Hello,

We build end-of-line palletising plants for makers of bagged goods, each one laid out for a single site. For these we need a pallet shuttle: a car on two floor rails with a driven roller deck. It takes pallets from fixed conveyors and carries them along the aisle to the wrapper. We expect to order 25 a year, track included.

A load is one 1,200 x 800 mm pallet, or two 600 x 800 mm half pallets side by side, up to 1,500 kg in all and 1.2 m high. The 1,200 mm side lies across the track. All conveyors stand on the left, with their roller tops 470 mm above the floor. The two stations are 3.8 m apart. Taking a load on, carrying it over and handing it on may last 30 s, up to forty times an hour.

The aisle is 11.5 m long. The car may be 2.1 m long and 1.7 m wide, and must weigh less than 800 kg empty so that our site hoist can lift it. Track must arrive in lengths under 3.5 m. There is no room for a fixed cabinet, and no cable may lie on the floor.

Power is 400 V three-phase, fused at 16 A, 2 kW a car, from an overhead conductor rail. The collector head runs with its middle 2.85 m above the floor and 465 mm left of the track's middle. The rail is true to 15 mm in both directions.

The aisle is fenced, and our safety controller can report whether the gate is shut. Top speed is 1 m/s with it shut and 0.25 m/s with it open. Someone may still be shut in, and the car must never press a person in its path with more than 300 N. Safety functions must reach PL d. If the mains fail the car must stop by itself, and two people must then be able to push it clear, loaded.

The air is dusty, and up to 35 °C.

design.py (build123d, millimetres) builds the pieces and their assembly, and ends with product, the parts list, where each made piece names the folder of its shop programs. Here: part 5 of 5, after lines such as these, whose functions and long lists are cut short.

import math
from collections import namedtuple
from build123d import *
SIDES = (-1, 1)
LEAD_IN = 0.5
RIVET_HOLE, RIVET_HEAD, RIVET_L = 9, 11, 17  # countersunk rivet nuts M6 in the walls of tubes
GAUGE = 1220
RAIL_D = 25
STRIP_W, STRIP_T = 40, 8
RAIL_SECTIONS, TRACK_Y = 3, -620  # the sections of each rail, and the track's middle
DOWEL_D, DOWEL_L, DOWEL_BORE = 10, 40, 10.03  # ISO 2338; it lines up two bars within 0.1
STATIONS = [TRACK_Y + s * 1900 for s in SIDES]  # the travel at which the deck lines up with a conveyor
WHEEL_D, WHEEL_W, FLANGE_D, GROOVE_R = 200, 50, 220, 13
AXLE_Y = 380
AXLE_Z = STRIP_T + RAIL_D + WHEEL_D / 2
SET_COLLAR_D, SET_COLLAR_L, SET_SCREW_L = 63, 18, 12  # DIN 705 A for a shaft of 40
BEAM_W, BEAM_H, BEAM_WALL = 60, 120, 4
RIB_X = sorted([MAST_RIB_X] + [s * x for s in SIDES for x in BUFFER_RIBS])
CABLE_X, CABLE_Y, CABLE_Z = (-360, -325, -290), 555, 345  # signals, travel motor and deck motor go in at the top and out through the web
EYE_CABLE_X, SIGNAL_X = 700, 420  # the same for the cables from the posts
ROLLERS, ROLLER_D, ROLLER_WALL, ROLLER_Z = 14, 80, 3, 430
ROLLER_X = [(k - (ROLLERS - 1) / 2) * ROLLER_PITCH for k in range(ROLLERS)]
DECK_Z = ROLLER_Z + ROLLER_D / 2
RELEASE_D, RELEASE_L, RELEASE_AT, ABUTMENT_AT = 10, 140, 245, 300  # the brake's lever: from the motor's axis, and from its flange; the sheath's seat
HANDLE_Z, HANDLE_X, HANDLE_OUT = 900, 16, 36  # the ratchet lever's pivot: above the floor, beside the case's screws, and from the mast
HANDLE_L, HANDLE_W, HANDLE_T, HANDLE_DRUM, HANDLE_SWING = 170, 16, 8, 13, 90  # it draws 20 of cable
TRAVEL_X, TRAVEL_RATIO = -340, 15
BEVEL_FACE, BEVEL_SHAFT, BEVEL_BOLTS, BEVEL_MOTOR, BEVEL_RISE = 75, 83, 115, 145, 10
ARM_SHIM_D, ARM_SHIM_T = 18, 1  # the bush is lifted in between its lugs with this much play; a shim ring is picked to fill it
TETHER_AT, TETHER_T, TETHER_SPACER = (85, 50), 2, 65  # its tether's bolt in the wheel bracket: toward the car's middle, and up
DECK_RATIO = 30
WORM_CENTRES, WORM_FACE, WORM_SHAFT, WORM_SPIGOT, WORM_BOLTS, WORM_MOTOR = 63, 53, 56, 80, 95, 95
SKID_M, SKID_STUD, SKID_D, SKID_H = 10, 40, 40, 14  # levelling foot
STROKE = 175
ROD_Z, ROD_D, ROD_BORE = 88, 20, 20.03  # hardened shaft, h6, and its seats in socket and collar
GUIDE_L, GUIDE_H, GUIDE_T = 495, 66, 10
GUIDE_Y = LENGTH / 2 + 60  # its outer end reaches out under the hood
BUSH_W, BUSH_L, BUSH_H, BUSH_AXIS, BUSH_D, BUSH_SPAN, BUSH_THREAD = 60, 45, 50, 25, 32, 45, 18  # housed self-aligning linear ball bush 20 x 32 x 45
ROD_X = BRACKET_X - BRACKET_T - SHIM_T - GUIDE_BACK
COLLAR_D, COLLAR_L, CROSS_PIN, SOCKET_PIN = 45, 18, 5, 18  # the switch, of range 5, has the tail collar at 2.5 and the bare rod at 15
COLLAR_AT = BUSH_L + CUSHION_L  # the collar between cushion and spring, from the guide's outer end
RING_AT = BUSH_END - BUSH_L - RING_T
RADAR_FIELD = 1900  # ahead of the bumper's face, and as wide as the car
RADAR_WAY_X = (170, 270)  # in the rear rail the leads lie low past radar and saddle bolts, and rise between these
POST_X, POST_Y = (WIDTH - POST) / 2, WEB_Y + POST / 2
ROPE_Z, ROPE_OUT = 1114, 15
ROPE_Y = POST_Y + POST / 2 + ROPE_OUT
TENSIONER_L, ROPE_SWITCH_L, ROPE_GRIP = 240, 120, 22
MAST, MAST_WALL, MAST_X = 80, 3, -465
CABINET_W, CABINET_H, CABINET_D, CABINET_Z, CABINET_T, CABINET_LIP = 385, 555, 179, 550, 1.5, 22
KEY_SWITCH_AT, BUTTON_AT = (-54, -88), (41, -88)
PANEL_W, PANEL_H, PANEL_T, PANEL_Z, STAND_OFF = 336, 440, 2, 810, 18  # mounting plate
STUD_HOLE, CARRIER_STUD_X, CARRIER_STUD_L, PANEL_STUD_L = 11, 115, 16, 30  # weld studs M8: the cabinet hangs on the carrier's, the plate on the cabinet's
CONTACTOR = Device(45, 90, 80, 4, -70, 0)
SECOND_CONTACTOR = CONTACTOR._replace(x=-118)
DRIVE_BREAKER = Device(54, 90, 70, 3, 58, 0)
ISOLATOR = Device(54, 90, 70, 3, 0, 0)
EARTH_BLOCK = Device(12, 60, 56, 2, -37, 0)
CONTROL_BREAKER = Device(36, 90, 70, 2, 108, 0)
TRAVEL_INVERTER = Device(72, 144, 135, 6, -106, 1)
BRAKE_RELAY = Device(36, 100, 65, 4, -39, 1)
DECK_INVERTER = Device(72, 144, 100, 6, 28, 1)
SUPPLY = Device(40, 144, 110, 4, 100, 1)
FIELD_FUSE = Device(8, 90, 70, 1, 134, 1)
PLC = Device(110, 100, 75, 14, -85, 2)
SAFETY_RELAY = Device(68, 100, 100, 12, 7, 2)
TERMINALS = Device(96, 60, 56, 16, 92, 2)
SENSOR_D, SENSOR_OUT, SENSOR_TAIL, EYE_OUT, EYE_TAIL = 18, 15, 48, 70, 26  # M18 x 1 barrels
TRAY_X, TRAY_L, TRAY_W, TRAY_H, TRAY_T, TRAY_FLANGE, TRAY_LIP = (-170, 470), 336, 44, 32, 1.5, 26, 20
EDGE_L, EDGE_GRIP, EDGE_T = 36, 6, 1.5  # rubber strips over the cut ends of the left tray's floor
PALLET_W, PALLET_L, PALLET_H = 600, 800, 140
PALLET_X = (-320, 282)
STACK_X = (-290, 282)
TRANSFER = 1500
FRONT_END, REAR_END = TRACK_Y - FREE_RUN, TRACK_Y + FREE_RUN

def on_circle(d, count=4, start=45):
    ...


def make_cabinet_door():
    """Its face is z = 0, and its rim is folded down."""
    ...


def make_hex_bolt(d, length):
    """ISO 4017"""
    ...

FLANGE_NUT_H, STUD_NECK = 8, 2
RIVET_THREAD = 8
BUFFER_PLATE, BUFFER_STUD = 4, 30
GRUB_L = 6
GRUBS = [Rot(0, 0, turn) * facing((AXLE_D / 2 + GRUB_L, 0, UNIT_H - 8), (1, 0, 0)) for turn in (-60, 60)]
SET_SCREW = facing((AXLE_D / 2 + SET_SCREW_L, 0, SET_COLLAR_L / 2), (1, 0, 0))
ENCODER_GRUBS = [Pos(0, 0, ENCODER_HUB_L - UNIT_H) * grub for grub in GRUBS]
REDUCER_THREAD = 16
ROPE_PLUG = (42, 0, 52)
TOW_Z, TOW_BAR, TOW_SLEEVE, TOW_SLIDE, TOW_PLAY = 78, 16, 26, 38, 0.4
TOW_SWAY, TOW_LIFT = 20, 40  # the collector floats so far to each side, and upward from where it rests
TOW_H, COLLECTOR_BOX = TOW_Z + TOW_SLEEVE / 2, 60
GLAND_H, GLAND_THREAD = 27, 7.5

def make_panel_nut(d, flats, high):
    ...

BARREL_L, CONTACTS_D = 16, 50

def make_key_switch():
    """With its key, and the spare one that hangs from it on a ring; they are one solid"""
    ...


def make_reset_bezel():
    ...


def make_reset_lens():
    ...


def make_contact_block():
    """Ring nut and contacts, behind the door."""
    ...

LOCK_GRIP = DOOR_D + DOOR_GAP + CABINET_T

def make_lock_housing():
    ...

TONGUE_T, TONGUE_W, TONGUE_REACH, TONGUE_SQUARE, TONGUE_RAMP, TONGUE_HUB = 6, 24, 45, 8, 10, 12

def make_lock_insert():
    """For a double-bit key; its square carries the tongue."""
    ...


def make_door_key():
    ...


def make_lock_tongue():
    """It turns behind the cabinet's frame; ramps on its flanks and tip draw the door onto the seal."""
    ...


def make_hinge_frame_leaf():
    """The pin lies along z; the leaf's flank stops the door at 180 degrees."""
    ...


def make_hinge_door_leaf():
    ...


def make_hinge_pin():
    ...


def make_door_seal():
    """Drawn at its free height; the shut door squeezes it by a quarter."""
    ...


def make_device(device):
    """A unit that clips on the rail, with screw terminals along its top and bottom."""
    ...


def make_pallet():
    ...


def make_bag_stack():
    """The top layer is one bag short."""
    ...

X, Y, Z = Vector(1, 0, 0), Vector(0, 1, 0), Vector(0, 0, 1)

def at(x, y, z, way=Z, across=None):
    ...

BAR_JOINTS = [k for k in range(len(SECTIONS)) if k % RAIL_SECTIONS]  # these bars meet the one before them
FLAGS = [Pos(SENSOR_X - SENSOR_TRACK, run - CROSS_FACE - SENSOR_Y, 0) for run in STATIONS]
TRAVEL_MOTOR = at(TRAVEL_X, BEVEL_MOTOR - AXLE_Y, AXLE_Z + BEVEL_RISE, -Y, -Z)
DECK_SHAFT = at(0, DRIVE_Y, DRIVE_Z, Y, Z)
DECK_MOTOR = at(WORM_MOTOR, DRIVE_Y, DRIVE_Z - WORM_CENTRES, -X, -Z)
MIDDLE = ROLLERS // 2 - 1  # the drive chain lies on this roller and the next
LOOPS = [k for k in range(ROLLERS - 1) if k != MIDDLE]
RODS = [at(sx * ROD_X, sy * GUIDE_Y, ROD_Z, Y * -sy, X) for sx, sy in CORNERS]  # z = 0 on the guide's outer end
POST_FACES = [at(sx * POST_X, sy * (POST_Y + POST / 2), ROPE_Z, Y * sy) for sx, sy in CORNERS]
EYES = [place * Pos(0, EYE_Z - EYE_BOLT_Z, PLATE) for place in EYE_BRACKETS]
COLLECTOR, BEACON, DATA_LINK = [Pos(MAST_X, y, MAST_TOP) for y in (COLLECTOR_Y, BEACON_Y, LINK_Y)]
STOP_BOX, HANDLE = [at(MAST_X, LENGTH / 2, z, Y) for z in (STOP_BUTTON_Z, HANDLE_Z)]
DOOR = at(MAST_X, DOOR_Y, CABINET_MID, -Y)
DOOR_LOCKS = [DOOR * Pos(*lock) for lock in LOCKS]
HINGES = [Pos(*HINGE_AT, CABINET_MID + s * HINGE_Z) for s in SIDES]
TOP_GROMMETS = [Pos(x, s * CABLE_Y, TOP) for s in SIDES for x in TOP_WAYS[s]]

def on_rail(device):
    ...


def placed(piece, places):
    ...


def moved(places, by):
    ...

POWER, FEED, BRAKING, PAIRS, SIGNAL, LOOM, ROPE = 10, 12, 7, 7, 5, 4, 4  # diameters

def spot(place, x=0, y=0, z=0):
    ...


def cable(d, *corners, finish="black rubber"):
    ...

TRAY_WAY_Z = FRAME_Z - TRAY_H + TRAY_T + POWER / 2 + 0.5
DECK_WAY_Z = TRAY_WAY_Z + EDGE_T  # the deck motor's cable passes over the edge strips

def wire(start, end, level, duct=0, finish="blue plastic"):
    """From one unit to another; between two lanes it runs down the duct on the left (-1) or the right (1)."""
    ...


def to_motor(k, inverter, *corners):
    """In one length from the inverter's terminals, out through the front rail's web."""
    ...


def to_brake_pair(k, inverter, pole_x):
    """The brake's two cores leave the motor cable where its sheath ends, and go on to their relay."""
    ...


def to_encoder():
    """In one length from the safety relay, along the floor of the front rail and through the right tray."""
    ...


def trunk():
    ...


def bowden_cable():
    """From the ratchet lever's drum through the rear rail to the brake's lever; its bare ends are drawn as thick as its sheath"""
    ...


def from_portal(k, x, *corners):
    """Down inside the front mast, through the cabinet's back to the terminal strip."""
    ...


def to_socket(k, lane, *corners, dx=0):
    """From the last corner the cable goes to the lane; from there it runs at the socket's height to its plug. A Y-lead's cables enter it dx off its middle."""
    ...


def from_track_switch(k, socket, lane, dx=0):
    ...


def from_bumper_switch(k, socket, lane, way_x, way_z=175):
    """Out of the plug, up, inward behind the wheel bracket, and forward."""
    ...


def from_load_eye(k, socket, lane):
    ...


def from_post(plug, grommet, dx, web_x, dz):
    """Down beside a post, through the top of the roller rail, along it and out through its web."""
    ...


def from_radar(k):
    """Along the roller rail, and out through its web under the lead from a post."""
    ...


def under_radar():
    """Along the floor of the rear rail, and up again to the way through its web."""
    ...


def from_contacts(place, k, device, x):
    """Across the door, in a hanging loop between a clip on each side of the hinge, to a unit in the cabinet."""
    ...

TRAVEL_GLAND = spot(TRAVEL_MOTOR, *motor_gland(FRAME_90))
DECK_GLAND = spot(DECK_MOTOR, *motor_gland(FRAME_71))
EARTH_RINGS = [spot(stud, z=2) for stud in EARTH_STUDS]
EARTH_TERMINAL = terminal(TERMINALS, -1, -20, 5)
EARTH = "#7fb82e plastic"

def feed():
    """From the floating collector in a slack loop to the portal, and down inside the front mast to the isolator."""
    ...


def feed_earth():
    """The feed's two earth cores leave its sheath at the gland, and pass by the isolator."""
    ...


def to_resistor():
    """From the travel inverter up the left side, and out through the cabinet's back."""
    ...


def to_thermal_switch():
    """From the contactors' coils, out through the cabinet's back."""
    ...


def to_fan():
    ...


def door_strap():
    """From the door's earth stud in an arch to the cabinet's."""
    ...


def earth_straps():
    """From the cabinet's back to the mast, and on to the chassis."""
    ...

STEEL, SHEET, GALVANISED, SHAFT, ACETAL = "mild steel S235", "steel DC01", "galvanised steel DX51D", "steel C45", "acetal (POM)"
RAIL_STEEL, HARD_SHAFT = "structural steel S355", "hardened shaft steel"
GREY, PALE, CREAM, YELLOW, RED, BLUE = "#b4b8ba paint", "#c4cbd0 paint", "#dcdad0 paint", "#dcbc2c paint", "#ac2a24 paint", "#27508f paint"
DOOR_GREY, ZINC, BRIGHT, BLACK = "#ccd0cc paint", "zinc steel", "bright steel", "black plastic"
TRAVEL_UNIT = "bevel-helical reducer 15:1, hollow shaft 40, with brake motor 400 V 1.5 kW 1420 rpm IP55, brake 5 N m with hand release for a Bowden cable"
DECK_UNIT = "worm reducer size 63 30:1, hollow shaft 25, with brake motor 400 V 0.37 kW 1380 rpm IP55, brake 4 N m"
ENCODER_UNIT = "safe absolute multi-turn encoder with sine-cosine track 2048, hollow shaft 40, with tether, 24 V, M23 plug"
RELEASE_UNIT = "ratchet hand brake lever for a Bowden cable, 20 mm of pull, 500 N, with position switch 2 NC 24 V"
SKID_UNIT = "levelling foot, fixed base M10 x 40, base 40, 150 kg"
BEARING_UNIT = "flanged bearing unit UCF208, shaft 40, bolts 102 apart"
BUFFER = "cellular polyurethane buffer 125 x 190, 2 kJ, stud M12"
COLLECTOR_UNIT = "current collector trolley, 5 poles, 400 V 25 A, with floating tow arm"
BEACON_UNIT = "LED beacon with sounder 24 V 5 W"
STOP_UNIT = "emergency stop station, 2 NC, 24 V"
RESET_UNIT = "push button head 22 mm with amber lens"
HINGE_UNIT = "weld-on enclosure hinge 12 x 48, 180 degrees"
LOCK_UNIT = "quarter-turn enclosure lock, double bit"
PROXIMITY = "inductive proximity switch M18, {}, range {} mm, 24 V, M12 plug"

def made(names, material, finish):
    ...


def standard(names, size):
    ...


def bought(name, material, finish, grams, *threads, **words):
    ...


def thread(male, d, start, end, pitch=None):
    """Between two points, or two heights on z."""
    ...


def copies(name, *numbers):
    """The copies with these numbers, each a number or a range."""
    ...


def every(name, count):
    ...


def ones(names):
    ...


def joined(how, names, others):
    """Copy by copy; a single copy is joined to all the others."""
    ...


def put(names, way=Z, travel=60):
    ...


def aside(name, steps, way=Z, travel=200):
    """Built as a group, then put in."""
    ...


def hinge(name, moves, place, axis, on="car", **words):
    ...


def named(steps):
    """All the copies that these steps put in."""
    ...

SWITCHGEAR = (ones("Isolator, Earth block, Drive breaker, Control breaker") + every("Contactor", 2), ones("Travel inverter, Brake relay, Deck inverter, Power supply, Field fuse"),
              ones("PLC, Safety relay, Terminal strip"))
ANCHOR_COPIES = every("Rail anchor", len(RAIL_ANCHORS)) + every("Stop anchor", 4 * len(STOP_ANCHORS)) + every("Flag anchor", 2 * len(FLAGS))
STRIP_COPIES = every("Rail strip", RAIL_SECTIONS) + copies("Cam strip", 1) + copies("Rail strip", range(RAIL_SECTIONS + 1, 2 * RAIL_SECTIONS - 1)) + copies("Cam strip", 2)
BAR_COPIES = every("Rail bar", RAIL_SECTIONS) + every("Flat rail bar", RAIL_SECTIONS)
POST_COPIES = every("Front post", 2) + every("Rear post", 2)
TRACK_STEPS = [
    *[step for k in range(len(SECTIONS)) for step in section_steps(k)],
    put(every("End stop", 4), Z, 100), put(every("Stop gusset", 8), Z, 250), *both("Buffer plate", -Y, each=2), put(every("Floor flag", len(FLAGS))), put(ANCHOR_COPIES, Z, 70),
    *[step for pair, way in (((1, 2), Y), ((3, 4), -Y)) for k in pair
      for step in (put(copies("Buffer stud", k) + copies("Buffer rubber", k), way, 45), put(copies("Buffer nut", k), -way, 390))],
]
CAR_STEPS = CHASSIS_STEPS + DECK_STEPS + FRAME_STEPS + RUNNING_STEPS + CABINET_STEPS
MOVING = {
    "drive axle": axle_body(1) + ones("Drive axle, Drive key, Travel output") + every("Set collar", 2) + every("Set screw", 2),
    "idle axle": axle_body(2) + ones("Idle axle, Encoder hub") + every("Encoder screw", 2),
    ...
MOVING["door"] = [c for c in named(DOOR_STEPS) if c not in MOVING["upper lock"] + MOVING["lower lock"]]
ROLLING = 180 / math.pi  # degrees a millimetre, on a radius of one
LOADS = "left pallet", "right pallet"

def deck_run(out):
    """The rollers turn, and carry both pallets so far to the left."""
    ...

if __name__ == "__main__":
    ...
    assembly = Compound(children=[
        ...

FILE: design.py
        on_rail(SAFETY_RELAY) * make_device(SAFETY_RELAY),  # Safety relay-1
        on_rail(BRAKE_RELAY) * make_device(BRAKE_RELAY),  # Brake relay-1
        on_rail(TERMINALS) * make_device(TERMINALS),  # Terminal strip-1
        DOOR * make_cabinet_door(),  # Cabinet door-1
        DOOR * make_door_seal(),  # Door seal-1
        *placed(make_hinge_frame_leaf(), HINGES),  # Hinge frame leaf
        *placed(make_hinge_door_leaf(), HINGES),  # Hinge door leaf
        *placed(make_hinge_pin(), HINGES),  # Hinge pin
        *placed(make_lock_housing(), DOOR_LOCKS),  # Lock housing
        *placed(make_lock_insert(), DOOR_LOCKS),  # Lock insert
        *placed(make_lock_tongue(), DOOR_LOCKS),  # Lock tongue
        *placed(make_hex_bolt(6, 10), moved(DOOR_LOCKS, at(0, 0, -LOCK_GRIP - TONGUE_T, -Z))),  # Lock screw
        *placed(make_panel_nut(22, 27, 4), moved(DOOR_LOCKS, at(0, 0, -CABINET_T, -Z))),  # Lock nut
        DOOR_LOCKS[1] * make_door_key(),  # Door key-1
        DOOR * Pos(*KEY_SWITCH_AT) * make_key_switch(),  # Key switch-1
        DOOR * Pos(*BUTTON_AT) * make_reset_bezel(),  # Reset bezel-1
        DOOR * Pos(*BUTTON_AT) * make_reset_lens(),  # Reset lens-1
        *placed(make_contact_block(), [DOOR * at(*place, -CABINET_T, -Z) for place in (KEY_SWITCH_AT, BUTTON_AT)]),  # Contact block

        *placed(make_pallet(), [Pos(x, 0, DECK_Z) for x in PALLET_X]),  # Pallet
        *placed(make_bag_stack(), [Pos(x, 0, DECK_Z + PALLET_H) for x in STACK_X]),  # Bag stack
    ])

    product = {
        "name": "Rail-guided pallet shuttle with roller deck",
        "yearly": 25,
        "pieces": {
            **made("Rail strip, Cam strip, Limit cam", STEEL, "#b0b2b0 paint"),
            **made("Rail bar, Flat rail bar", RAIL_STEEL, "steel"),
            **made("End stop, Stop gusset, Buffer plate", STEEL, YELLOW),
            **made("Side beam, Front cross beam, Rear cross beam, End pad, Wheel bracket, Torque lug, Front rail, Rear rail, Rail rib, Rail block, Radar plate", STEEL, GREY),
            **made("End plate, Side plate, Torque arm, Drive saddle", STEEL, GREY),
            **made("Chain cover, Cover end", SHEET, GREY),
            **made("Rating plate", "aluminium 5052-H32", "aluminium"),
            **made("Drive axle, Idle axle, Grooved wheel, Plain wheel, Roller axle, Deck shaft", SHAFT, BRIGHT),
            **made("Guide rod", HARD_SHAFT, BRIGHT),
            **made("Roller tube, Roller hub", STEEL, ZINC),
            **made("Twin sprocket", SHAFT, ZINC),
            **made("Floor flag, Scraper clamp, Deck washer, Tension plate, Rod collar, Rod guide, Eye bracket, Sensor bracket, Load eye bracket", STEEL, ZINC),
            **made("Scraper, Flat scraper, Stop ring", ACETAL, BLACK),
            **made("Bumper beam", STEEL, YELLOW),
            **made("Bumper hood, Hood stay, Bumper cheek, Skid leg, Rod socket, Socket rib, Socket plate", STEEL, CREAM),
            **made("Bumper spring", "spring steel", "blackened steel"),
            **made("Front post, Rear post, Post cap, Post sleeve, Post foot, Post brace, Stop bar", STEEL, RED),
            **made("Front mast, Rear mast, Portal beam, Mast foot, Mast sleeve, Cabinet carrier", STEEL, PALE),
            **made("Cabinet shell, Cabinet roof, Cabinet floor, Cabinet door", SHEET, DOOR_GREY),
            **made("Mounting plate, Cable tray, Guide shim, Roller shim, Side shim", GALVANISED, ZINC),

            **standard("Lock screw", "ISO4017 M6x10"),
            **standard("Reducer bolt", "ISO4017 M8x20"),
            **standard("Saddle bolt", "ISO4017 M8x30"),
            **standard("Jack screw", "ISO4017 M8x50"),
            **standard("Eye bracket bolt, Tether bolt", "ISO4017 M8x80"),
            **standard("Rope bolt", "ISO4017 M8x90"),
            **standard("Arm bolt, Guide bolt", "ISO4017 M10x25"),
            **standard("Rail bolt", "ISO4017 M12x20"),
            **standard("Mast bolt", "ISO4017 M12x35"),
            **standard("Arm pin", "ISO4017 M12x60"),
            **standard("Bearing bolt", "ISO4017 M14x30"),
            **standard("Resistor screw, Radar screw with thread lock", "ISO4762 M6x10"),
            **standard("Small screw, Scraper screw", "ISO4762 M6x25"),
            **standard("Deck screw", "ISO4762 M8x20"),
            **standard("Bush screw", "ISO4762 M8x25"),
            **standard("Roller screw", "ISO4762 M10x25"),
            **standard("Post screw", "ISO4762 M10x16"),
            **standard("Grub screw, Encoder screw", "ISO4026 M8x6"),
            **standard("Set screw", "ISO4026 M10x12"),
            **standard("Cover screw", "ISO7380 M5x8"),
            **standard("Side screw", "ISO7380 M10x30"),
            **standard("Mounting rail screw", "ISO7045 M4x8"),
            **standard("Mounting rail nut", "ISO4032 M4"),
            **standard("Reflector screw", "ISO7045 M3x12"),
            **standard("Post nut", "ISO4032 M8"),
            **standard("Skid nut", "ISO4032 M10"),
            **standard("Saddle nut, Jack nut", "ISO7040 M8"),
            **standard("Buffer nut, Mast nut", "ISO4032 M12"),
            **standard("Arm nut", "ISO7040 M12"),
            **standard("Bearing outer ring, Bearing inner ring", "BEARING 6203"),
            **standard("Rail dowel", f"ISO2338 {DOWEL_D}x{DOWEL_L}"),
            **{name: bought(f"weld stud M8 x {length}, ISO 13918 PT, steel 4.8, copper plated", STEEL, "copper", grams, thread(True, 8, STUD_NECK, length))
               for name, length, grams in (("Carrier stud", CARRIER_STUD_L, 5.3), ("Plate stud", PANEL_STUD_L, 9.7))},
            **dict.fromkeys(("Cabinet nut", "Plate nut"), bought("serrated flange nut M8, class 8, zinc plated, DIN 6923", "steel", ZINC, 7.9, thread(False, 8, LEAD_IN, FLANGE_NUT_H))),
            "Side washer": bought("heavy hardened washer for slots, DIN 6340, 10.5 x 28 x 4", "steel", ZINC, 16),
            "Tether spacer": bought(f"spacer sleeve 16 x 8.4 x {TETHER_SPACER}", "steel", ZINC, 74),
            "Skid stud": bought(SKID_UNIT, "steel", ZINC, 27.1, thread(True, SKID_M, 0, SKID_STUD)),
            "Skid pad": bought(SKID_UNIT, "PA6", BLACK, 6.6),
            "Return cushion": bought("cellular polyurethane buffer ring 40 x 21 x 30, 23 J", "polyurethane foam", "#d8c890 rubber", 17),
            **{f"{name} anchor": bought("floor anchor M10 x 80 with washer and nut", "steel", ZINC, 28) for name in ("Rail", "Stop", "Flag")},
            "Wheel clamp": bought("keyless locking assembly (cone clamp) 40 x 65 x 20, 14 screws M6, 850 N m", "steel", BRIGHT, 340),
            "Drive key": bought("parallel key DIN6885 A 12 x 8 x 100", SHAFT, BRIGHT, 73),
            "Deck key": bought("parallel key DIN6885 A 8 x 7 x 50", SHAFT, BRIGHT, 21),
            "Sprocket key": bought("parallel key DIN6885 A 8 x 7 x 20", SHAFT, BRIGHT, 8),
            "Deck lock washer": bought("spring lock washer DIN 7980 for M8", "spring steel", ZINC, 1.1),
            "Circlip": bought("shaft circlip DIN 471 17 x 1, groove 16.2 x 1.1", "spring steel", "blackened steel", 0.8, flexible=True),
            "Spring pin": bought("slotted spring pin ISO 8752 5 x 40, heavy duty, 17.54 kN", "spring steel", "blackened steel", 3.7),
            **{f"{name} rivet nut": bought(f"countersunk blind rivet nut M6 x 9, for a wall of {wall}", "steel", ZINC, 4, thread(False, 6, RIVET_THREAD - RIVET_L, -RIVET_L), set=True)
               for name, wall in (("Beam", BEAM_WALL), ("Portal", MAST_WALL))},
            "Set collar": bought("set collar DIN 705 A 40", "steel", "blackened steel", 255, thread(False, 10, spot(SET_SCREW), spot(SET_SCREW, z=-SET_SCREW_L))),
            "Plate spacer": bought(f"spacer sleeve 18 x 9.5 x {STAND_OFF}", "steel", ZINC, 26),
            "Buffer stud": bought(BUFFER, "steel", ZINC, 410, thread(True, 12, 0, -BUFFER_STUD)),
            "Buffer rubber": bought(BUFFER, "polyurethane foam", "black rubber", 1200),
            "Lifting nut": bought("hexagon weld nut DIN 929 M12", "steel", GREY, 14, thread(False, 12, 0, 10)),
            "Guide bush": bought("housed linear ball bush 20, heavy duty with ten tracks, self-aligning by 0.5 degrees, sealed, block 60 x 45 x 50, 4000 N", "aluminium", "aluminium", 330,
                                 *[thread(False, 8, (s * BUSH_SPAN / 2, 0, 0), (s * BUSH_SPAN / 2, 0, BUSH_THREAD)) for s in SIDES]),
            "Bearing unit housing": bought(BEARING_UNIT, "cast iron", "green paint", 1620),
            "Bearing unit ring": bought(BEARING_UNIT, "bearing steel 100Cr6", BRIGHT, 279, *[thread(False, 8, spot(grub), spot(grub, z=-GRUB_L)) for grub in GRUBS]),
            "Arm bush": bought("rubber torque-arm bush 25 x 12 x 24", "rubber NR", "black rubber", 25),  # the pin clamps its steel inner sleeve, which is not drawn apart
            "Arm shim": bought(f"shim ring DIN 988 12 x {ARM_SHIM_D} x {ARM_SHIM_T}", "steel", BRIGHT, 1.1),
            "Roller chain": bought("roller chain 08B-1, 30 pitches, with connecting link", "steel", "blackened steel", 263),
            "Drive chain": bought("roller chain 08B-1, 42 pitches, with connecting link", "steel", "blackened steel", 368),
            "Motor sprocket": bought("sprocket 08B-1, 14 teeth, bore 25 with keyway, teeth hardened", SHAFT, "blackened steel", 240),

            "Travel reducer": bought(TRAVEL_UNIT, "cast iron", BLUE, 17000, *[thread(False, 10, (BEVEL_FACE, y, z), (BEVEL_FACE - REDUCER_THREAD - 3, y, z)) for y, z in on_circle(BEVEL_BOLTS)]),
            "Travel output": bought(TRAVEL_UNIT, "steel", BRIGHT, 3500),
            "Travel motor": bought(TRAVEL_UNIT, "aluminium", BLUE, 10000),
            "Travel rotor": bought(TRAVEL_UNIT, "steel", BRIGHT, 5200),
            "Travel brake": bought(TRAVEL_UNIT, "steel", "blackened steel", 2900),
            "Travel cowl": bought(TRAVEL_UNIT, "steel", BLUE, 550),
            "Brake lever": bought(TRAVEL_UNIT, "steel", ZINC, 180),
            "Travel encoder": bought(ENCODER_UNIT, "aluminium", "black paint", 750),
            "Encoder hub": bought(ENCODER_UNIT, "stainless steel", BRIGHT, 470, *[thread(False, 8, spot(grub), spot(grub, z=-GRUB_L)) for grub in ENCODER_GRUBS]),
            "Release case": bought(RELEASE_UNIT, "aluminium", "dark grey paint", 450),
            "Release lever": bought(RELEASE_UNIT, "steel", "red paint", 230),
            "Deck reducer": bought(DECK_UNIT, "aluminium", BLUE, 4400, *[thread(False, 8, (x, WORM_FACE, z), (x, WORM_FACE - REDUCER_THREAD - 3, z)) for x, z in on_circle(WORM_BOLTS)]),
            "Deck output": bought(DECK_UNIT, "steel", BRIGHT, 1800),
            "Deck motor": bought(DECK_UNIT, "aluminium", BLUE, 3900),
            "Deck rotor": bought(DECK_UNIT, "steel", BRIGHT, 2400),
            "Deck brake": bought(DECK_UNIT, "steel", "blackened steel", 1000),
            "Deck cowl": bought(DECK_UNIT, "steel", BLUE, 300),

            "Tow arm": bought(COLLECTOR_UNIT, "steel", ZINC, 750),
            "Tow link": bought(COLLECTOR_UNIT, "steel", ZINC, 340),

            "Collector": bought(COLLECTOR_UNIT, "PA6", "dark grey plastic", 700),
            "Beacon base": bought(BEACON_UNIT, "PC", BLACK, 180),
            "Beacon dome": bought(BEACON_UNIT, "PC", "#f09a1a plastic", 80),
            "Data link": bought("optical data transceiver 24 V 5 W", "aluminium", "red paint", 600),
            "Stop box": bought(STOP_UNIT, "PC", "yellow plastic", 170),
            "Stop button": bought(STOP_UNIT, "PC", "red plastic", 30),
            "Rope switch": bought("pull-rope emergency stop switch, two self-testing outputs, 24 V, M12 plug", "zinc", "dark grey paint", 480),
            "Rope tensioner": bought("pull-rope tensioner with eye and rope grip", "steel", ZINC, 210),
            "Photo-eye": bought("retro-reflective photo-eye M18, 24 V, M12 plug", "brass", "chrome", 75, thread(True, 18, 0, -EYE_OUT, 1)),
            "Load eye": bought("diffuse photo-eye M18 with background suppression, range 120 mm, 24 V, M12 plug", "brass", "chrome", 75, thread(True, 18, 0, -EYE_OUT, 1)),
            "Reflector": bought("prism reflector 58 x 80", "acrylic", "#d8d4d0 plastic", 25),
            "Bumper switch": bought("safety " + PROXIMITY.format("flush", 5), "brass", "chrome", 60, thread(True, 18, 0, -GUIDE_T, 1)),
            "Track switch": bought(PROXIMITY.format("flush", 8), "brass", "chrome", 55, thread(True, 18, 0, -SENSOR_OUT, 1)),
            "Overtravel switch": bought("normally closed safety " + PROXIMITY.format("quasi-flush", 12), "brass", "chrome", 60, thread(True, 18, 0, -SENSOR_OUT, 1)),
            "Safety radar": bought("safety radar sensor for persons, PL d, 60 GHz, range 5 m, beam 100 by 12 degrees, response 0.1 s, two self-testing outputs, 24 V 3 W, M12 plug; "
                                   f"slow-down field set {RADAR_FIELD / 1000} m ahead of the bumper", "PBT-GF30", BLACK, 320),
            "Sensor box": bought("sensor distribution box, 16 keyed M12 sockets, 24 V 4 A", "PA6", BLACK, 800),
            "Rail grommet": bought("rubber grommet for a 25 mm hole, 25 x 19, 5 mm panel", "rubber EPDM", "black rubber", 4, flexible=True),
            "Portal grommet": bought("rubber grommet for a 25 mm hole, 25 x 19, 3 mm panel", "rubber EPDM", "black rubber", 3, flexible=True),
            "Access cap": bought("snap-in cap for a 90 mm hole, head 100", "PA6", "#b4b8ba plastic", 22),  # unfilled and unpainted, so that the radar sees through it
            "Roof plug": bought("hole plug 42 mm, flat head 48", "PA6", "dark grey plastic", 4, flexible=True),
            "Draw plug": bought("hole plug 25 mm, flat head 30", "PA6", "light grey plastic", 2, flexible=True),
            "EMC gland": bought("brass EMC cable gland M20 x 1.5, cable 7 to 13 mm, with a contact spring round the screen, IP68", "brass", "nickel", 48, thread(True, 20, 0, -GLAND_THREAD, 1.5)),
            "EMC gland nut": bought("brass EMC lock nut M20 x 1.5, with teeth that cut through the coat", "brass", "nickel", 7, thread(False, 20, 0, 4.5, 1.5)),
            "Gland": bought("cable gland M20 x 1.5, cable 7 to 13 mm, nylon, IP68", "PA6", "light grey plastic", 9, thread(True, 20, 0, -GLAND_THREAD, 1.5)),
            "Signal gland": bought("cable gland M20 x 1.5, seal for three cables of 5 mm, nylon, IP65", "PA6", "light grey plastic", 9, thread(True, 20, 0, -GLAND_THREAD, 1.5)),
            "Gland nut": bought("lock nut M20 x 1.5, nylon", "PA6", "light grey plastic", 2, thread(False, 20, 0, 6, 1.5)),
            "Earth stud": bought("earth weld stud M6 x 16 with nut", "steel", "copper", 8),
            "Cabinet fan": bought("snap-in filter fan 92 x 92, 24 V 3 W, 25 m3/h", "ABS", "light grey plastic", 110),
            "Outlet filter": bought("snap-in outlet filter 92 x 92", "ABS", "light grey plastic", 35),
            "Vent gasket": bought("self-adhesive foam gasket 104 x 104 x 1.5", "foam", "dark grey rubber", 0.8),
            "Plug gasket": bought("self-adhesive foam gasket 47 x 42.5 x 1.5", "foam", "dark grey rubber", 0.1),
            "Cable clip": bought("self-adhesive cable clip", "PA6", "white plastic", 3),
            "Edge strip": bought(f"self-adhesive rubber edge strip for 1.5 mm sheet, {EDGE_L} long", "rubber EPDM", "black rubber", 1),
            "Mounting rail": bought("mounting rail EN 60715 35 x 7.5, 284 long", "steel", ZINC, 95),
            "Isolator": bought("switch disconnector, 3 poles, 400 V 25 A", "PA6", "light grey plastic", 250),
            "Earth block": bought("earth terminal blocks 2.5 mm2, 2 wide, three tiers", "PA6", EARTH, 40),
            "Drive breaker": bought("circuit breaker, 3 poles, 400 V C10", "PA6", "light grey plastic", 350),
            "Control breaker": bought("circuit breaker, 2 poles, 400 V C2", "PA6", "light grey plastic", 230),
            "Contactor": bought("safety contactor 400 V 12 A, coil 24 V", "PA6", "grey plastic", 380),
            "Travel inverter": bought("frequency inverter 400 V 1.5 kW 4.1 A, with brake chopper, quick-stop ramp and safe torque off", "PC-ABS", "dark grey plastic", 1300),
            "Deck inverter": bought("frequency inverter 400 V 0.37 kW 1.5 A, with safe torque off", "PC-ABS", "dark grey plastic", 1000),
            "Braking resistor": bought("braking resistor 220 ohm 100 W in a guard, with thermal switch", "steel", ZINC, 1000),
            "Power supply": bought("power supply 400 V to 24 V 5 A", "aluminium", "aluminium", 600),
            "Field fuse": bought("electronic circuit breaker, 1 pole, 24 V 2 A", "PA6", "grey plastic", 40),
            "PLC": bought("PLC 24 V, 24 inputs, 16 outputs, counter input", "PC-ABS", "dark grey plastic", 430),
            "Safety relay": bought("configurable safety relay 24 V, 14 two-channel inputs, with encoder input, ramp, speed, direction and position monitor, and safe bus", "PA6", "yellow plastic", 480),
            "Brake relay": bought("brake rectifiers with relays on their DC side, 2 x 400 V 1 A", "PA6", "light grey plastic", 200),
            "Terminal strip": bought("terminal blocks 2.5 mm2, 16 wide, three tiers, with earth blocks", "PA6", "grey plastic", 280),
            "Door seal": bought("foam door gasket 18 x 15.5", "foam", "dark grey rubber", 80),
            "Hinge frame leaf": bought(HINGE_UNIT, "steel", "dark grey paint", 50),
            "Hinge door leaf": bought(HINGE_UNIT, "steel", "dark grey paint", 18),
            "Hinge pin": bought("enclosure hinge pin 6 x 48", "steel", ZINC, 11),
            "Lock housing": bought(LOCK_UNIT, "PA6-GF30", BLACK, 12, thread(True, 22, 0, -LOCK_GRIP, 1.5)),
            "Lock insert": bought(LOCK_UNIT, "zinc", "blackened steel", 20, thread(False, 6, 13 - LOCK_GRIP - TONGUE_T, 0.5 - LOCK_GRIP - TONGUE_T)),
            "Lock tongue": bought("tongue 45 for a quarter-turn lock", "zinc", ZINC, 38),
            "Lock nut": bought("lock nut M22 x 1.5", "steel", ZINC, 8, thread(False, 22, 0, 4, 1.5)),
            "Door key": bought("double-bit enclosure key", "zinc", "dark grey paint", 70),
            "Key switch": bought("panel key switch 22 mm, 2 positions, maintained", "zinc", "chrome", 70, thread(True, 22, 0, -BARREL_L, 1.5)),
            "Reset bezel": bought(RESET_UNIT, "zinc", "chrome", 35, thread(True, 22, 0, -BARREL_L, 1.5)),
            "Reset lens": bought(RESET_UNIT, "PC", "#d9a066 plastic", 4),
            "Contact block": bought("ring nut and contact block for a 22 mm operator, 24 V 2 A", "PA6", BLACK, 35, thread(False, 22, 0, BARREL_L, 1.5)),

            "Pallet": bought("plastic half pallet 600 x 800", "HDPE", "#17191c plastic", 7000, prop=True),
            "Bag stack": bought("stack of 95 filled bags", "paper", "#a583cf paint", 390000, prop=True),
        },
        "bodies": {
            "track": named(TRACK_STEPS),
            "car": [c for c in named(CAR_STEPS) if not any(c in body for body in MOVING.values())],
            **MOVING,
            **{name: copies("Pallet", n) + copies("Bag stack", n) for n, name in enumerate(LOADS, 1)},
        },
        # Screws without a lock washer or lock nut are set with medium-strength threadlocker
        "joins": [
            *joined("weld", BAR_COPIES, STRIP_COPIES),  # stitches of 40 on both sides at each ear, not a full seam
            # On site the strips are levelled on a bed of grout, and each dowelled joint is vee'd out, butt welded and dressed flush
            *[[BAR_COPIES[k - 1], BAR_COPIES[k], "weld"] for k in BAR_JOINTS],
            *joined("weld", every("Limit cam", 2), every("Cam strip", 2)),
            *[join for name in ("End stop", "Buffer plate") for join in joined("weld", every("Stop gusset", 8), every(name, 4))],
            *[join for beam in ones("Front cross beam, Rear cross beam") for join in joined("weld", [beam], every("Side beam", 2))],
            *[join for name in ("End pad", "Wheel bracket") for join in joined("weld", every(name, 4), every("Side beam", 2) * 2)],
            *joined("weld", every("Torque lug", 2), ones("Front cross beam")),
            *[join for name, count in (("Rail rib", 2 * len(RIB_X)), ("Rail block", 4), ("Lifting nut", 4), ("Radar plate", 2)) for join in joined("weld", every(name, count), ones("Front rail, Rear rail"))],
            *[join for name in ("Roller hub", "Twin sprocket") for join in joined("weld", every(name, ROLLERS), every("Roller tube", ROLLERS))],
            *[join for name, count in (("Bumper hood", 2), ("Bumper cheek", 8), ("Rod socket", 4), ("Socket rib", 4), ("Socket plate", 4), ("Skid leg", 4))
              for join in joined("weld", every(name, count), every("Bumper beam", 2))],
            *[join for name, count in (("Bumper cheek", 8), ("Skid leg", 4)) for other in ("Bumper hood", "Hood stay") for join in joined("weld", every(name, count), every(other, 2))],
            *joined("weld", every("Hood stay", 2), every("Bumper hood", 2)),  # stitches of 25, 150 apart
            *[join for name in ("Socket rib", "Socket plate") for join in joined("weld", every(name, 4), every("Rod socket", 4))],
            *joined("weld", every("Socket rib", 4), every("Socket plate", 4)),
            *joined("weld", every("Cover end", 2), ones("Chain cover")),
            *[join for name in ("Post foot", "Post cap", "Post brace") for join in joined("weld", every(name, 4), POST_COPIES)],
            *joined("weld", every("Post sleeve", 6), POST_COPIES + POST_COPIES[:2]),
            *joined("weld", every("Post brace", 4), every("Post foot", 4)),
            *joined("weld", ones("Stop bar"), POST_COPIES[1::2]),
            *[join for name in ("Mast foot", "Mast sleeve") for join in joined("weld", ones("Front mast, Rear mast"), every(name, 2))],
            *joined("weld", ones("Front mast, Rear mast"), ones("Portal beam")),
            *joined("weld", ones("Cabinet carrier"), ones("Front mast")),
            *joined("weld", every("Carrier stud", 4) + every("Plate stud", 4), ones("Cabinet carrier, Cabinet shell")),  # stud welds
            *joined("weld", ones("Cabinet roof, Cabinet floor, Earth stud") + every("Hinge frame leaf", 2), ones("Cabinet shell")),
            *joined("weld", copies("Earth stud", 3, 4, 5), ones("Cabinet shell, Front mast, Front rail")),
            *joined("weld", copies("Earth stud", 2) + every("Hinge door leaf", 2), ones("Cabinet door")),
            *joined("clamp", every("Wheel clamp", 4), ones("Drive axle, Idle axle")),
            *joined("clamp", copies("Wheel clamp", 1, 3, 2, 4), every("Grooved wheel", 2) + every("Plain wheel", 2)),
            *joined("press", every("Bearing outer ring", 2 * ROLLERS), every("Roller hub", ROLLERS) + every("Twin sprocket", ROLLERS)),
            *joined("press", every("Spring pin", 12), every("Guide rod", 4) * 3),
            *joined("press", every("Hinge pin", 2), every("Hinge frame leaf", 2)),
            *joined("press", ones("Arm bush"), ones("Torque arm")),
            *joined("press", ones("Reset lens, Beacon dome"), ones("Reset bezel, Beacon base")),  # their makers clip the lens in and lock the dome by a bayonet
            *joined("crimp", copies("Beam rivet nut", 1, 3, range(5, 11)), ones("Front cross beam")),
            *joined("crimp", copies("Beam rivet nut", range(11, 15)), every("Side beam", 2)),
            *joined("crimp", copies("Beam rivet nut", 2, 4), ones("Rear cross beam")),
            *joined("crimp", every("Portal rivet nut", 10), ones("Portal beam") * 3 + ones("Rear mast") * 2),
            *joined("snap", every("Circlip", 2 * ROLLERS), every("Roller axle", ROLLERS) * 2),
            *joined("snap", every("Access cap", 2), every("End plate", 2)),
            *joined("snap", every("Draw plug", 2), ones("Portal beam")),
            *joined("snap", ones("Roof plug, Portal grommet"), ones("Cabinet roof, Portal beam")),
            *joined("snap", copies("Rail grommet", range(1, 6), range(8, 14)), ones("Front rail")),
            *joined("snap", copies("Rail grommet", 6, 7, 14, 15), ones("Rear rail")),
            *joined("snap", copies("Portal grommet", 2, 3), ones("Front mast")),
            *joined("snap", ones("Cabinet fan, Outlet filter"), ones("Cabinet floor, Cabinet shell")),
            *joined("glue", every("Vent gasket", 2) + ones("Plug gasket"), ones("Cabinet floor, Cabinet shell, Cabinet roof")),
            *joined("glue", every("Cable clip", 2), ones("Cabinet door, Cabinet shell")),
            *joined("glue", every("Edge strip", 2), copies("Cable tray", 1)),
            *[join for n, row in enumerate(SWITCHGEAR, 1) for join in joined("snap", row, copies("Mounting rail", n))],
            *joined("glue", ones("Rating plate, Door seal"), ones("End plate, Cabinet door")),
            *joined("rests", every("Bag stack", 2), every("Pallet", 2)),
        ],
        "joints": [
            {"name": "travel", "type": "slide", "on": "track", "moves": "car", "at": [-GAUGE / 2, 0, STRIP_T + RAIL_D], "axis": list(Y), "range": [FRONT_END, REAR_END], "lifts_off": True},
            *[hinge(name, name, (0, s * AXLE_Y, AXLE_Z), X) for name, s in zip(("drive axle", "idle axle"), SIDES)],
            hinge("travel rotor", "travel rotor", spot(TRAVEL_MOTOR), Y),
            hinge("release lever", "release lever", spot(HANDLE, HANDLE_X, 0, HANDLE_OUT), -X, range=[0, HANDLE_SWING], holds_by=ones("Release lever, Release case")),
            hinge("brake lever", "brake lever", spot(TRAVEL_MOTOR, z=-RELEASE_AT), -Z),
            hinge("deck", "deck shaft", spot(DECK_SHAFT), Y),
            hinge("deck rotor", "deck rotor", spot(DECK_MOTOR), X),
            *[hinge(f"roller {n}", f"roller {n}", (x, 0, ROLLER_Z), Y) for n, x in enumerate(ROLLER_X, 1)],
            *[{"name": name, "type": "slide", "on": "car", "moves": name, "at": [ROD_X, s * GUIDE_Y, ROD_Z], "axis": list(Y * -s), "range": [0, STROKE]}
              for name, s in zip(("front bumper", "rear bumper"), SIDES)],
            # The plant's conductor rail carries the collector, and moves it across and up on its tow arm
            {"name": "tow sway", "type": "slide", "on": "car", "moves": "tow link", "at": list(spot(COLLECTOR, z=TOW_Z)), "axis": list(X), "range": [-TOW_SWAY, TOW_SWAY], "holds_by": "load"},
            {"name": "tow lift", "type": "slide", "on": "tow link", "moves": "collector", "at": list(spot(COLLECTOR, z=TOW_H)), "axis": list(Z), "range": [0, TOW_LIFT], "holds_by": "load"},
            hinge("door", "door", spot(HINGES[0]), -Z, range=[0, 180], after={"upper lock": 90, "lower lock": 90}, holds_by="hand"),
            # The locks turn a quarter between stops inside their housings, which are not drawn
            *[hinge(name, name, spot(lock), Y, on="door", holds_by=[f"Lock tongue-{n}", "Cabinet shell-1"]) for n, name, lock in zip((1, 2), ("upper lock", "lower lock"), DOOR_LOCKS)],
            {"name": "door key", "type": "slide", "on": "lower lock", "moves": "door key", "at": list(spot(DOOR_LOCKS[1])), "axis": list(-Y), "range": [0, 20], "loose": True},
            *[{"name": name, "type": "slide", "on": "car", "moves": name, "at": [x, 0, DECK_Z], "axis": list(-X), "range": [0, TRANSFER], "loose": True, "after": dict.fromkeys(LOADS[:k], TRANSFER)}
              for k, (name, x) in enumerate(zip(LOADS, PALLET_X))],
        ],
        "stops": [
            *[{"joint": "travel", "at": end, "between": [f"End plate-{n}", f"Buffer rubber-{2 * n}"]} for n, end in ((1, FRONT_END), (2, REAR_END))],
            *[{"joint": name, "at": 0, "between": [f"Rod collar-{n}", f"Return cushion-{n}"]} for name, n in (("front bumper", 2), ("rear bumper", 4))],
            *[{"joint": name, "at": STROKE, "between": [f"Rod socket-{n}", f"Guide bush-{2 * n - 1}"]} for name, n in (("front bumper", 2), ("rear bumper", 4))],
            *[{"joint": "release lever", "at": end, "between": ones("Release lever, Release case")} for end in (0, HANDLE_SWING)],
            *[{"joint": "tow sway", "at": s * TOW_SWAY, "between": ones("Tow link, Tow arm")} for s in SIDES],
            *[{"joint": "tow lift", "at": end, "between": ones("Collector, Tow link")} for end in (0, TOW_LIFT)],
        ],
        "couples": [
            *[{"follows": name, "drive": "travel", "ratio": -ROLLING / (WHEEL_D / 2), "between": [f"Plain wheel-{n}", f"Flat rail bar-{(RAIL_SECTIONS + 1) // 2}"], "friction": True} for n, name in ((1, "drive axle"), (2, "idle axle"))],
            {"follows": "travel rotor", "drive": "drive axle", "ratio": TRAVEL_RATIO, "between": ["Travel rotor-1", "Travel output-1"], "unit": True},
            {"follows": "brake lever", "drive": "release lever", "ratio": HANDLE_DRUM / RELEASE_L, "cable": True},
            {"follows": "deck rotor", "drive": "deck", "ratio": DECK_RATIO, "between": ["Deck rotor-1", "Deck output-1"], "unit": True},
            *[{"follows": f"roller {n}", "drive": "deck", "between": [f"Twin sprocket-{n}", "Motor sprocket-1"], "belt": "Drive chain-1", "ratio": 1} for n in (MIDDLE + 1, MIDDLE + 2)],
            *[{"follows": f"roller {a}", "drive": f"roller {b}", "between": copies("Twin sprocket", a, b), "belt": f"Roller chain-{LOOPS.index(min(a, b) - 1) + 1}", "ratio": 1}
              for a, b in [(n, n + 1) for n in range(MIDDLE, 0, -1)] + [(n, n - 1) for n in range(MIDDLE + 3, ROLLERS + 1)]],
        ],
        "springs": [{"copy": f"Bumper spring-{n}", "from": [("front bumper", "rear bumper")[n > 2], list(spot(rod, z=COLLAR_AT + COLLAR_L))], "to": ["car", list(spot(rod, z=RING_AT))]}
                    for n, rod in enumerate(RODS, 1)],
        "drives": [
            {"joint": "travel", "by": ["Travel motor-1", "Travel rotor-1"], "rated": 1440, "peak": 2600, "speed": 300, "brake": True},  # limited by the controls; the motor could reach 990
            {"joint": "deck", "by": ["Deck motor-1", "Deck rotor-1"], "rated": 46, "peak": 100, "speed": 331, "brake": True},  # at 60 Hz
        ],
        "tools": [{"on": f"Roller axle-{MIDDLE + 1}", "at": [0, 0, DECK_Z], "payload_kg": 1500}],
        # Supply 400 V, three phases and two earths, 16 A: conductor rail, collector, feed 5 x 2.5 in the portal, isolator. The plant fuses the rail and locks it off.
        # Drives 400 V, 6 A rated and 11 A peak: isolator, breaker C10, two contactors in series, both inverters and the brake relays.
        # Controls 24 V, limited to 5 A: isolator, breaker C2, power supply; from it PLC, safety relay and field fuse.
        # Field 24 V, 1.35 A, fused at 2 A: field fuse, terminal strip; from it sensor box and M12 leads, which bear 4 A, beacon, data link and fan.
        # Travel motor, 3.5 A: travel inverter; its brake, 0.2 A: first brake relay. Deck motor, 1.1 A: deck inverter; its brake, 0.1 A: second brake relay.
        # Each has a screened cable 4 x 1.5 + 2 x 0.75 in one length, whose screen is earthed all round by an EMC gland at the cabinet and at the motor. No 400 V is on the terminal strip.
        # Braking resistor: travel inverter, by a screened cable 3 x 1. Its thermal switch, 24 V 0.4 A, lies in the common return of both contactors' coils, by a cable 2 x 0.75.
        # So it takes the mains off a shorted chopper by itself; the contactors' mirror contacts tell the safety relay, which keeps them off until it is reset.
        # Encoder, 24 V 0.1 A: the safety relay's encoder input, by a screened cable of five twisted pairs in one length, through an EMC gland and the right tray, where no motor cable lies.
        # Three track switches, two post eyes and two load eyes: PLC inputs. Four bumper, two overtravel and two rope switches: both channels of the safety relay.
        # Two safety radars, 24 V 3 W: a two-channel input of the safety relay each. Two of the track switches share a socket by a Y-lead, on pins 4 and 2.
        # These seventeen go by M12 leads, the sensor box and the trunk, 28 x 0.25 + 3 x 0.75; they take 27 of its 28 signal cores, and 47 of the terminal strip's 48 ways are used.
        # Stop button and the release lever's switch, in series, through the portal: both channels of the safety relay. So the car cannot be driven while its brake is lifted by hand.
        # At standstill, or as soon as the encoder shows that the ramp is not kept, the safety relay takes the torque off, drops both contactors and closes the brake in 0.1 s. The reset button restarts it.
        # The brake alone, as when the mains fail, gives 750 N: less than the loaded car grips with. Should a light car skid on it, the idle axle goes on measuring.
        # The relay also trips above 0.3 m/s, and above 0.2 m/s unless the plant's safety controller reports the fenced aisle shut, by a safe protocol over the data link; silence counts as open.
        # The bumpers guard up to 0.3 m/s. With the aisle shut, anyone in the leading radar's field brings the car down to 0.2 m/s on the same ramp; the relay trips unless ramp and speed are kept.
        # A field counts as broken until the car has run its length with nobody in it, and so after power-up; a dead radar or a broken lead counts likewise.
        # From 0.3 m/s a stop takes 15 mm to trip + 15 of delay + 113 of ramp = 143 mm, or 171 without the motor. The front bumper leads the cabinet's door by 210, and the keys by 176.
        # Each end has two limits, 1,610 before the buffers: the encoder's absolute position, and a cam under both overtravel switches, which are sure of it to 9.7 at a gap of 5.
        # Either one, or a broken lead, trips the relay, and one without the other is a fault. From 0.3 m/s the brake alone takes 180 mm; should the speed limit fail, it takes 1,600 at most from 0.99 m/s.
        # The cam lasts to the buffers, so no reset or power cut clears it. With the key switch turned and the reset button held, the car only backs off a cam or a pressed bumper, at 0.05 m/s.
        # Without power, the lever on the rear mast lifts the brake and stays latched while the car is pushed.
        # The PLC has the position from the safety relay, and trims it at each station's flag. It runs the deck only there, and the car only with both post eyes clear.
        # It also compares the travel inverter's speed with the encoder's. Once they differ, the rails are slippery, and it holds the car to 0.2 m/s until it is reset.
        # The right load eye stops an incoming pallet 140 short of the stop bar; the right post eye cuts the deck 8 before the bar, should that fail.
        # Beacon and data link: through the portal. Cabinet fan: 24 V from the terminal strip; with the walls it sheds 145 W at 15 K.
        # Earth: two brushes and two cores to the earth block, never switched; on to the terminal strip's earth blocks, and to studs of their own on cabinet, door, mast and chassis.
        # From the earth block, two cores go to each inverter and one to the power supply. Both motors and the braking resistor are earthed at their inverter, by a core of their cables.
        "cables": [
            feed(),
            feed_earth(),
            to_motor(0, TRAVEL_INVERTER, (CABLE_X[1], -350, CABLE_Z), (TRAVEL_GLAND[0], -350, CABLE_Z), (TRAVEL_GLAND[0], -275, CABLE_Z), (TRAVEL_GLAND[0], -275, TRAVEL_GLAND[2]), TRAVEL_GLAND),
            to_motor(1, DECK_INVERTER, (CABLE_X[2], -385, CABLE_Z), (TRAY_X[0] - 8, -385, CABLE_Z), (TRAY_X[0] - 8, -270, CABLE_Z), (TRAY_X[0] - 8, -270, DECK_WAY_Z),
                     (TRAY_X[0] - 8, DECK_GLAND[1], DECK_WAY_Z), (0, DECK_GLAND[1], DECK_WAY_Z), (70, *DECK_GLAND[1:]), DECK_GLAND),
            trunk(),
            to_encoder(),
            bowden_cable(),
            from_portal(0, -14, spot(BEACON), spot(BEACON, z=-12)),
            from_portal(1, -21, spot(DATA_LINK), spot(DATA_LINK, z=-12)),
            from_portal(2, 14, spot(STOP_BOX, 3), spot(STOP_BOX, 3, 0, -30)),
            cable(SIGNAL, spot(HANDLE, -3), spot(HANDLE, -3, 0, -30), spot(STOP_BOX, -3, 0, -30), spot(STOP_BOX, -3), finish="grey plastic"),

            to_socket(0, -308, *from_post(spot(EYES[0], z=EYE_TAIL), TOP_GROMMETS[3], -3, -SIGNAL_X - 3, -3), (-SIGNAL_X - 3, -308, CABLE_Z - 3)),
            to_socket(2, -315, *from_post(spot(POST_FACES[0], *ROPE_PLUG), TOP_GROMMETS[3], 3, 3 - SIGNAL_X, 3), (3 - SIGNAL_X, -315, CABLE_Z + 3)),
            from_bumper_switch(0, 4, -322, -452),
            from_bumper_switch(2, 6, -329, -444),
            *[from_track_switch(*lead) for lead in ((0, 14, -255), (1, 12, -295, 3), (2, 12, -335, -3), (3, 13, -282), (4, 11, -308))],
            from_load_eye(0, 1, -299),
            from_load_eye(1, 15, -262),
            from_bumper_switch(1, 9, -322, 444),
            from_bumper_switch(3, 7, -329, TRAY_X[1] + 8, TRAY_WAY_Z),
            to_socket(5, -343, *from_post(spot(POST_FACES[2], *ROPE_PLUG), TOP_GROMMETS[5], 0, -RADAR_WAY_X[1], 0), *under_radar(),
                      (SIGNAL_X, 380, CABLE_Z), (TRAY_X[1], 310, TRAY_WAY_Z), (TRAY_X[1], -343, TRAY_WAY_Z)),
            to_socket(3, -350, *from_post(spot(EYES[1], z=EYE_TAIL), TOP_GROMMETS[4], 0, SIGNAL_X, 0), (SIGNAL_X, -400, CABLE_Z)),
            to_socket(8, -350, *from_radar(0)),
            to_socket(10, -343, *from_radar(1), (TRAY_X[1] - 16, 330, TRAY_WAY_Z), (TRAY_X[1] - 16, -343, TRAY_WAY_Z)),

            wire((ISOLATOR, -1, 0), (DRIVE_BREAKER, -1, 0), 0, finish=BLACK),
            wire((ISOLATOR, -1, -10), (CONTROL_BREAKER, -1, 0), 1, finish=BLACK),
            wire((DRIVE_BREAKER, 1, 0), (CONTACTOR, 1, 0), 6, finish=BLACK),
            wire((CONTACTOR, -1, 0), (SECOND_CONTACTOR, -1, 0), 0, finish=BLACK),
            wire((SECOND_CONTACTOR, 1, -10), (TRAVEL_INVERTER, 1, -10), 1, -1, BLACK),
            wire((SECOND_CONTACTOR, 1, 0), (DECK_INVERTER, 1, 0), 2, -1, BLACK),
            wire((SECOND_CONTACTOR, 1, 10), (BRAKE_RELAY, 1, -8), 3, -1, BLACK),
            wire((CONTROL_BREAKER, 1, 0), (SUPPLY, 1, 0), 0, 1, BLACK),
            to_resistor(),
            to_thermal_switch(),
            to_brake_pair(0, TRAVEL_INVERTER, -14),
            to_brake_pair(1, DECK_INVERTER, 14),
            wire((SUPPLY, -1, 6), (FIELD_FUSE, -1, 0), 6),
            wire((FIELD_FUSE, -1, 0), (TERMINALS, 1, -24), 1),
            wire((SUPPLY, -1, -10), (PLC, 1, 40), 7),
            wire((SUPPLY, -1, 2), (SAFETY_RELAY, 1, 5), 8),
            wire((TRAVEL_INVERTER, -1, -24), (PLC, 1, -10), 2),
            wire((DECK_INVERTER, -1, -20), (PLC, 1, 20), 4),
            wire((SAFETY_RELAY, 1, -5), (CONTACTOR, -1, 14), 5, -1),
            wire((SAFETY_RELAY, 1, 0), (SECOND_CONTACTOR, -1, -14), 9, -1),
            wire((SAFETY_RELAY, 1, -9), (TRAVEL_INVERTER, -1, 12), 10),
            wire((SAFETY_RELAY, 1, 9), (DECK_INVERTER, -1, 20), 11),
            wire((SAFETY_RELAY, -1, 5), (TERMINALS, -1, -40), 0),
            wire((SAFETY_RELAY, 1, -16), (BRAKE_RELAY, -1, 0), 0),
            wire((SAFETY_RELAY, -1, -28), (PLC, -1, 30), 4),
            wire((EARTH_BLOCK, -1, 0), (TERMINALS, 1, 44), 6, 1, EARTH),
            wire((PLC, -1, 44), (TERMINALS, -1, -28), 3),
            wire((PLC, 1, 0), (BRAKE_RELAY, -1, -10), 3),
            to_fan(),
            from_contacts(KEY_SWITCH_AT, 0, SAFETY_RELAY, -18),
            from_contacts(BUTTON_AT, 1, SAFETY_RELAY, -5),
            cable(LOOM, *EARTH_TERMINAL, (EARTH_RINGS[0][0] + 20, *EARTH_TERMINAL[1][1:]),
                  (EARTH_RINGS[0][0] + 1, EARTH_RINGS[0][1] + 30, EARTH_RINGS[0][2]), (EARTH_RINGS[0][0] + 1, EARTH_RINGS[0][1] + 6, EARTH_RINGS[0][2]), finish=EARTH),
            door_strap(),
            *earth_straps(),
            *[cable(ROPE, (ROPE_SWITCH_L - POST_X, s * ROPE_Y, ROPE_Z), (POST_X - TENSIONER_L, s * ROPE_Y, ROPE_Z), finish="steel") for s in SIDES],
            wire((EARTH_BLOCK, -1, -3), (TRAVEL_INVERTER, 1, 30), 4, finish=EARTH),
            wire((EARTH_BLOCK, -1, 3), (DECK_INVERTER, 1, -30), 4, finish=EARTH),
            wire((EARTH_BLOCK, -1, 3), (SUPPLY, 1, -15), 5, finish=EARTH),
        ],
        "order": [*TRACK_STEPS, *aside("car", CAR_STEPS, Z, 100), put(every("Pallet", 2), Z, 700), put(every("Bag stack", 2), Z, 600)],
        "show": [
            {"move": {"travel": STATIONS[1]}, "seconds": 1.2},
            {"move": deck_run(PALLET_W / 2), "seconds": 0.8},
            {"move": deck_run(0), "seconds": 0.8},
            {"move": {"travel": STATIONS[0]}, "seconds": 2.5},
            {"move": deck_run(PALLET_W / 2), "seconds": 1},
        ],
        "carries": [{"on": copies("Roller tube", range(2, ROLLERS)), "newtons": 14700}],
        "stands": False,
        "mounted": STRIP_COPIES + every("End stop", 4) + every("Floor flag", len(FLAGS)) + ANCHOR_COPIES,
        "spec": {"grams": 925000, "volts": 400, "watts": 2000},  # the mass is an estimate: 700 kg for the car, 225 kg for the track and its stops
    }
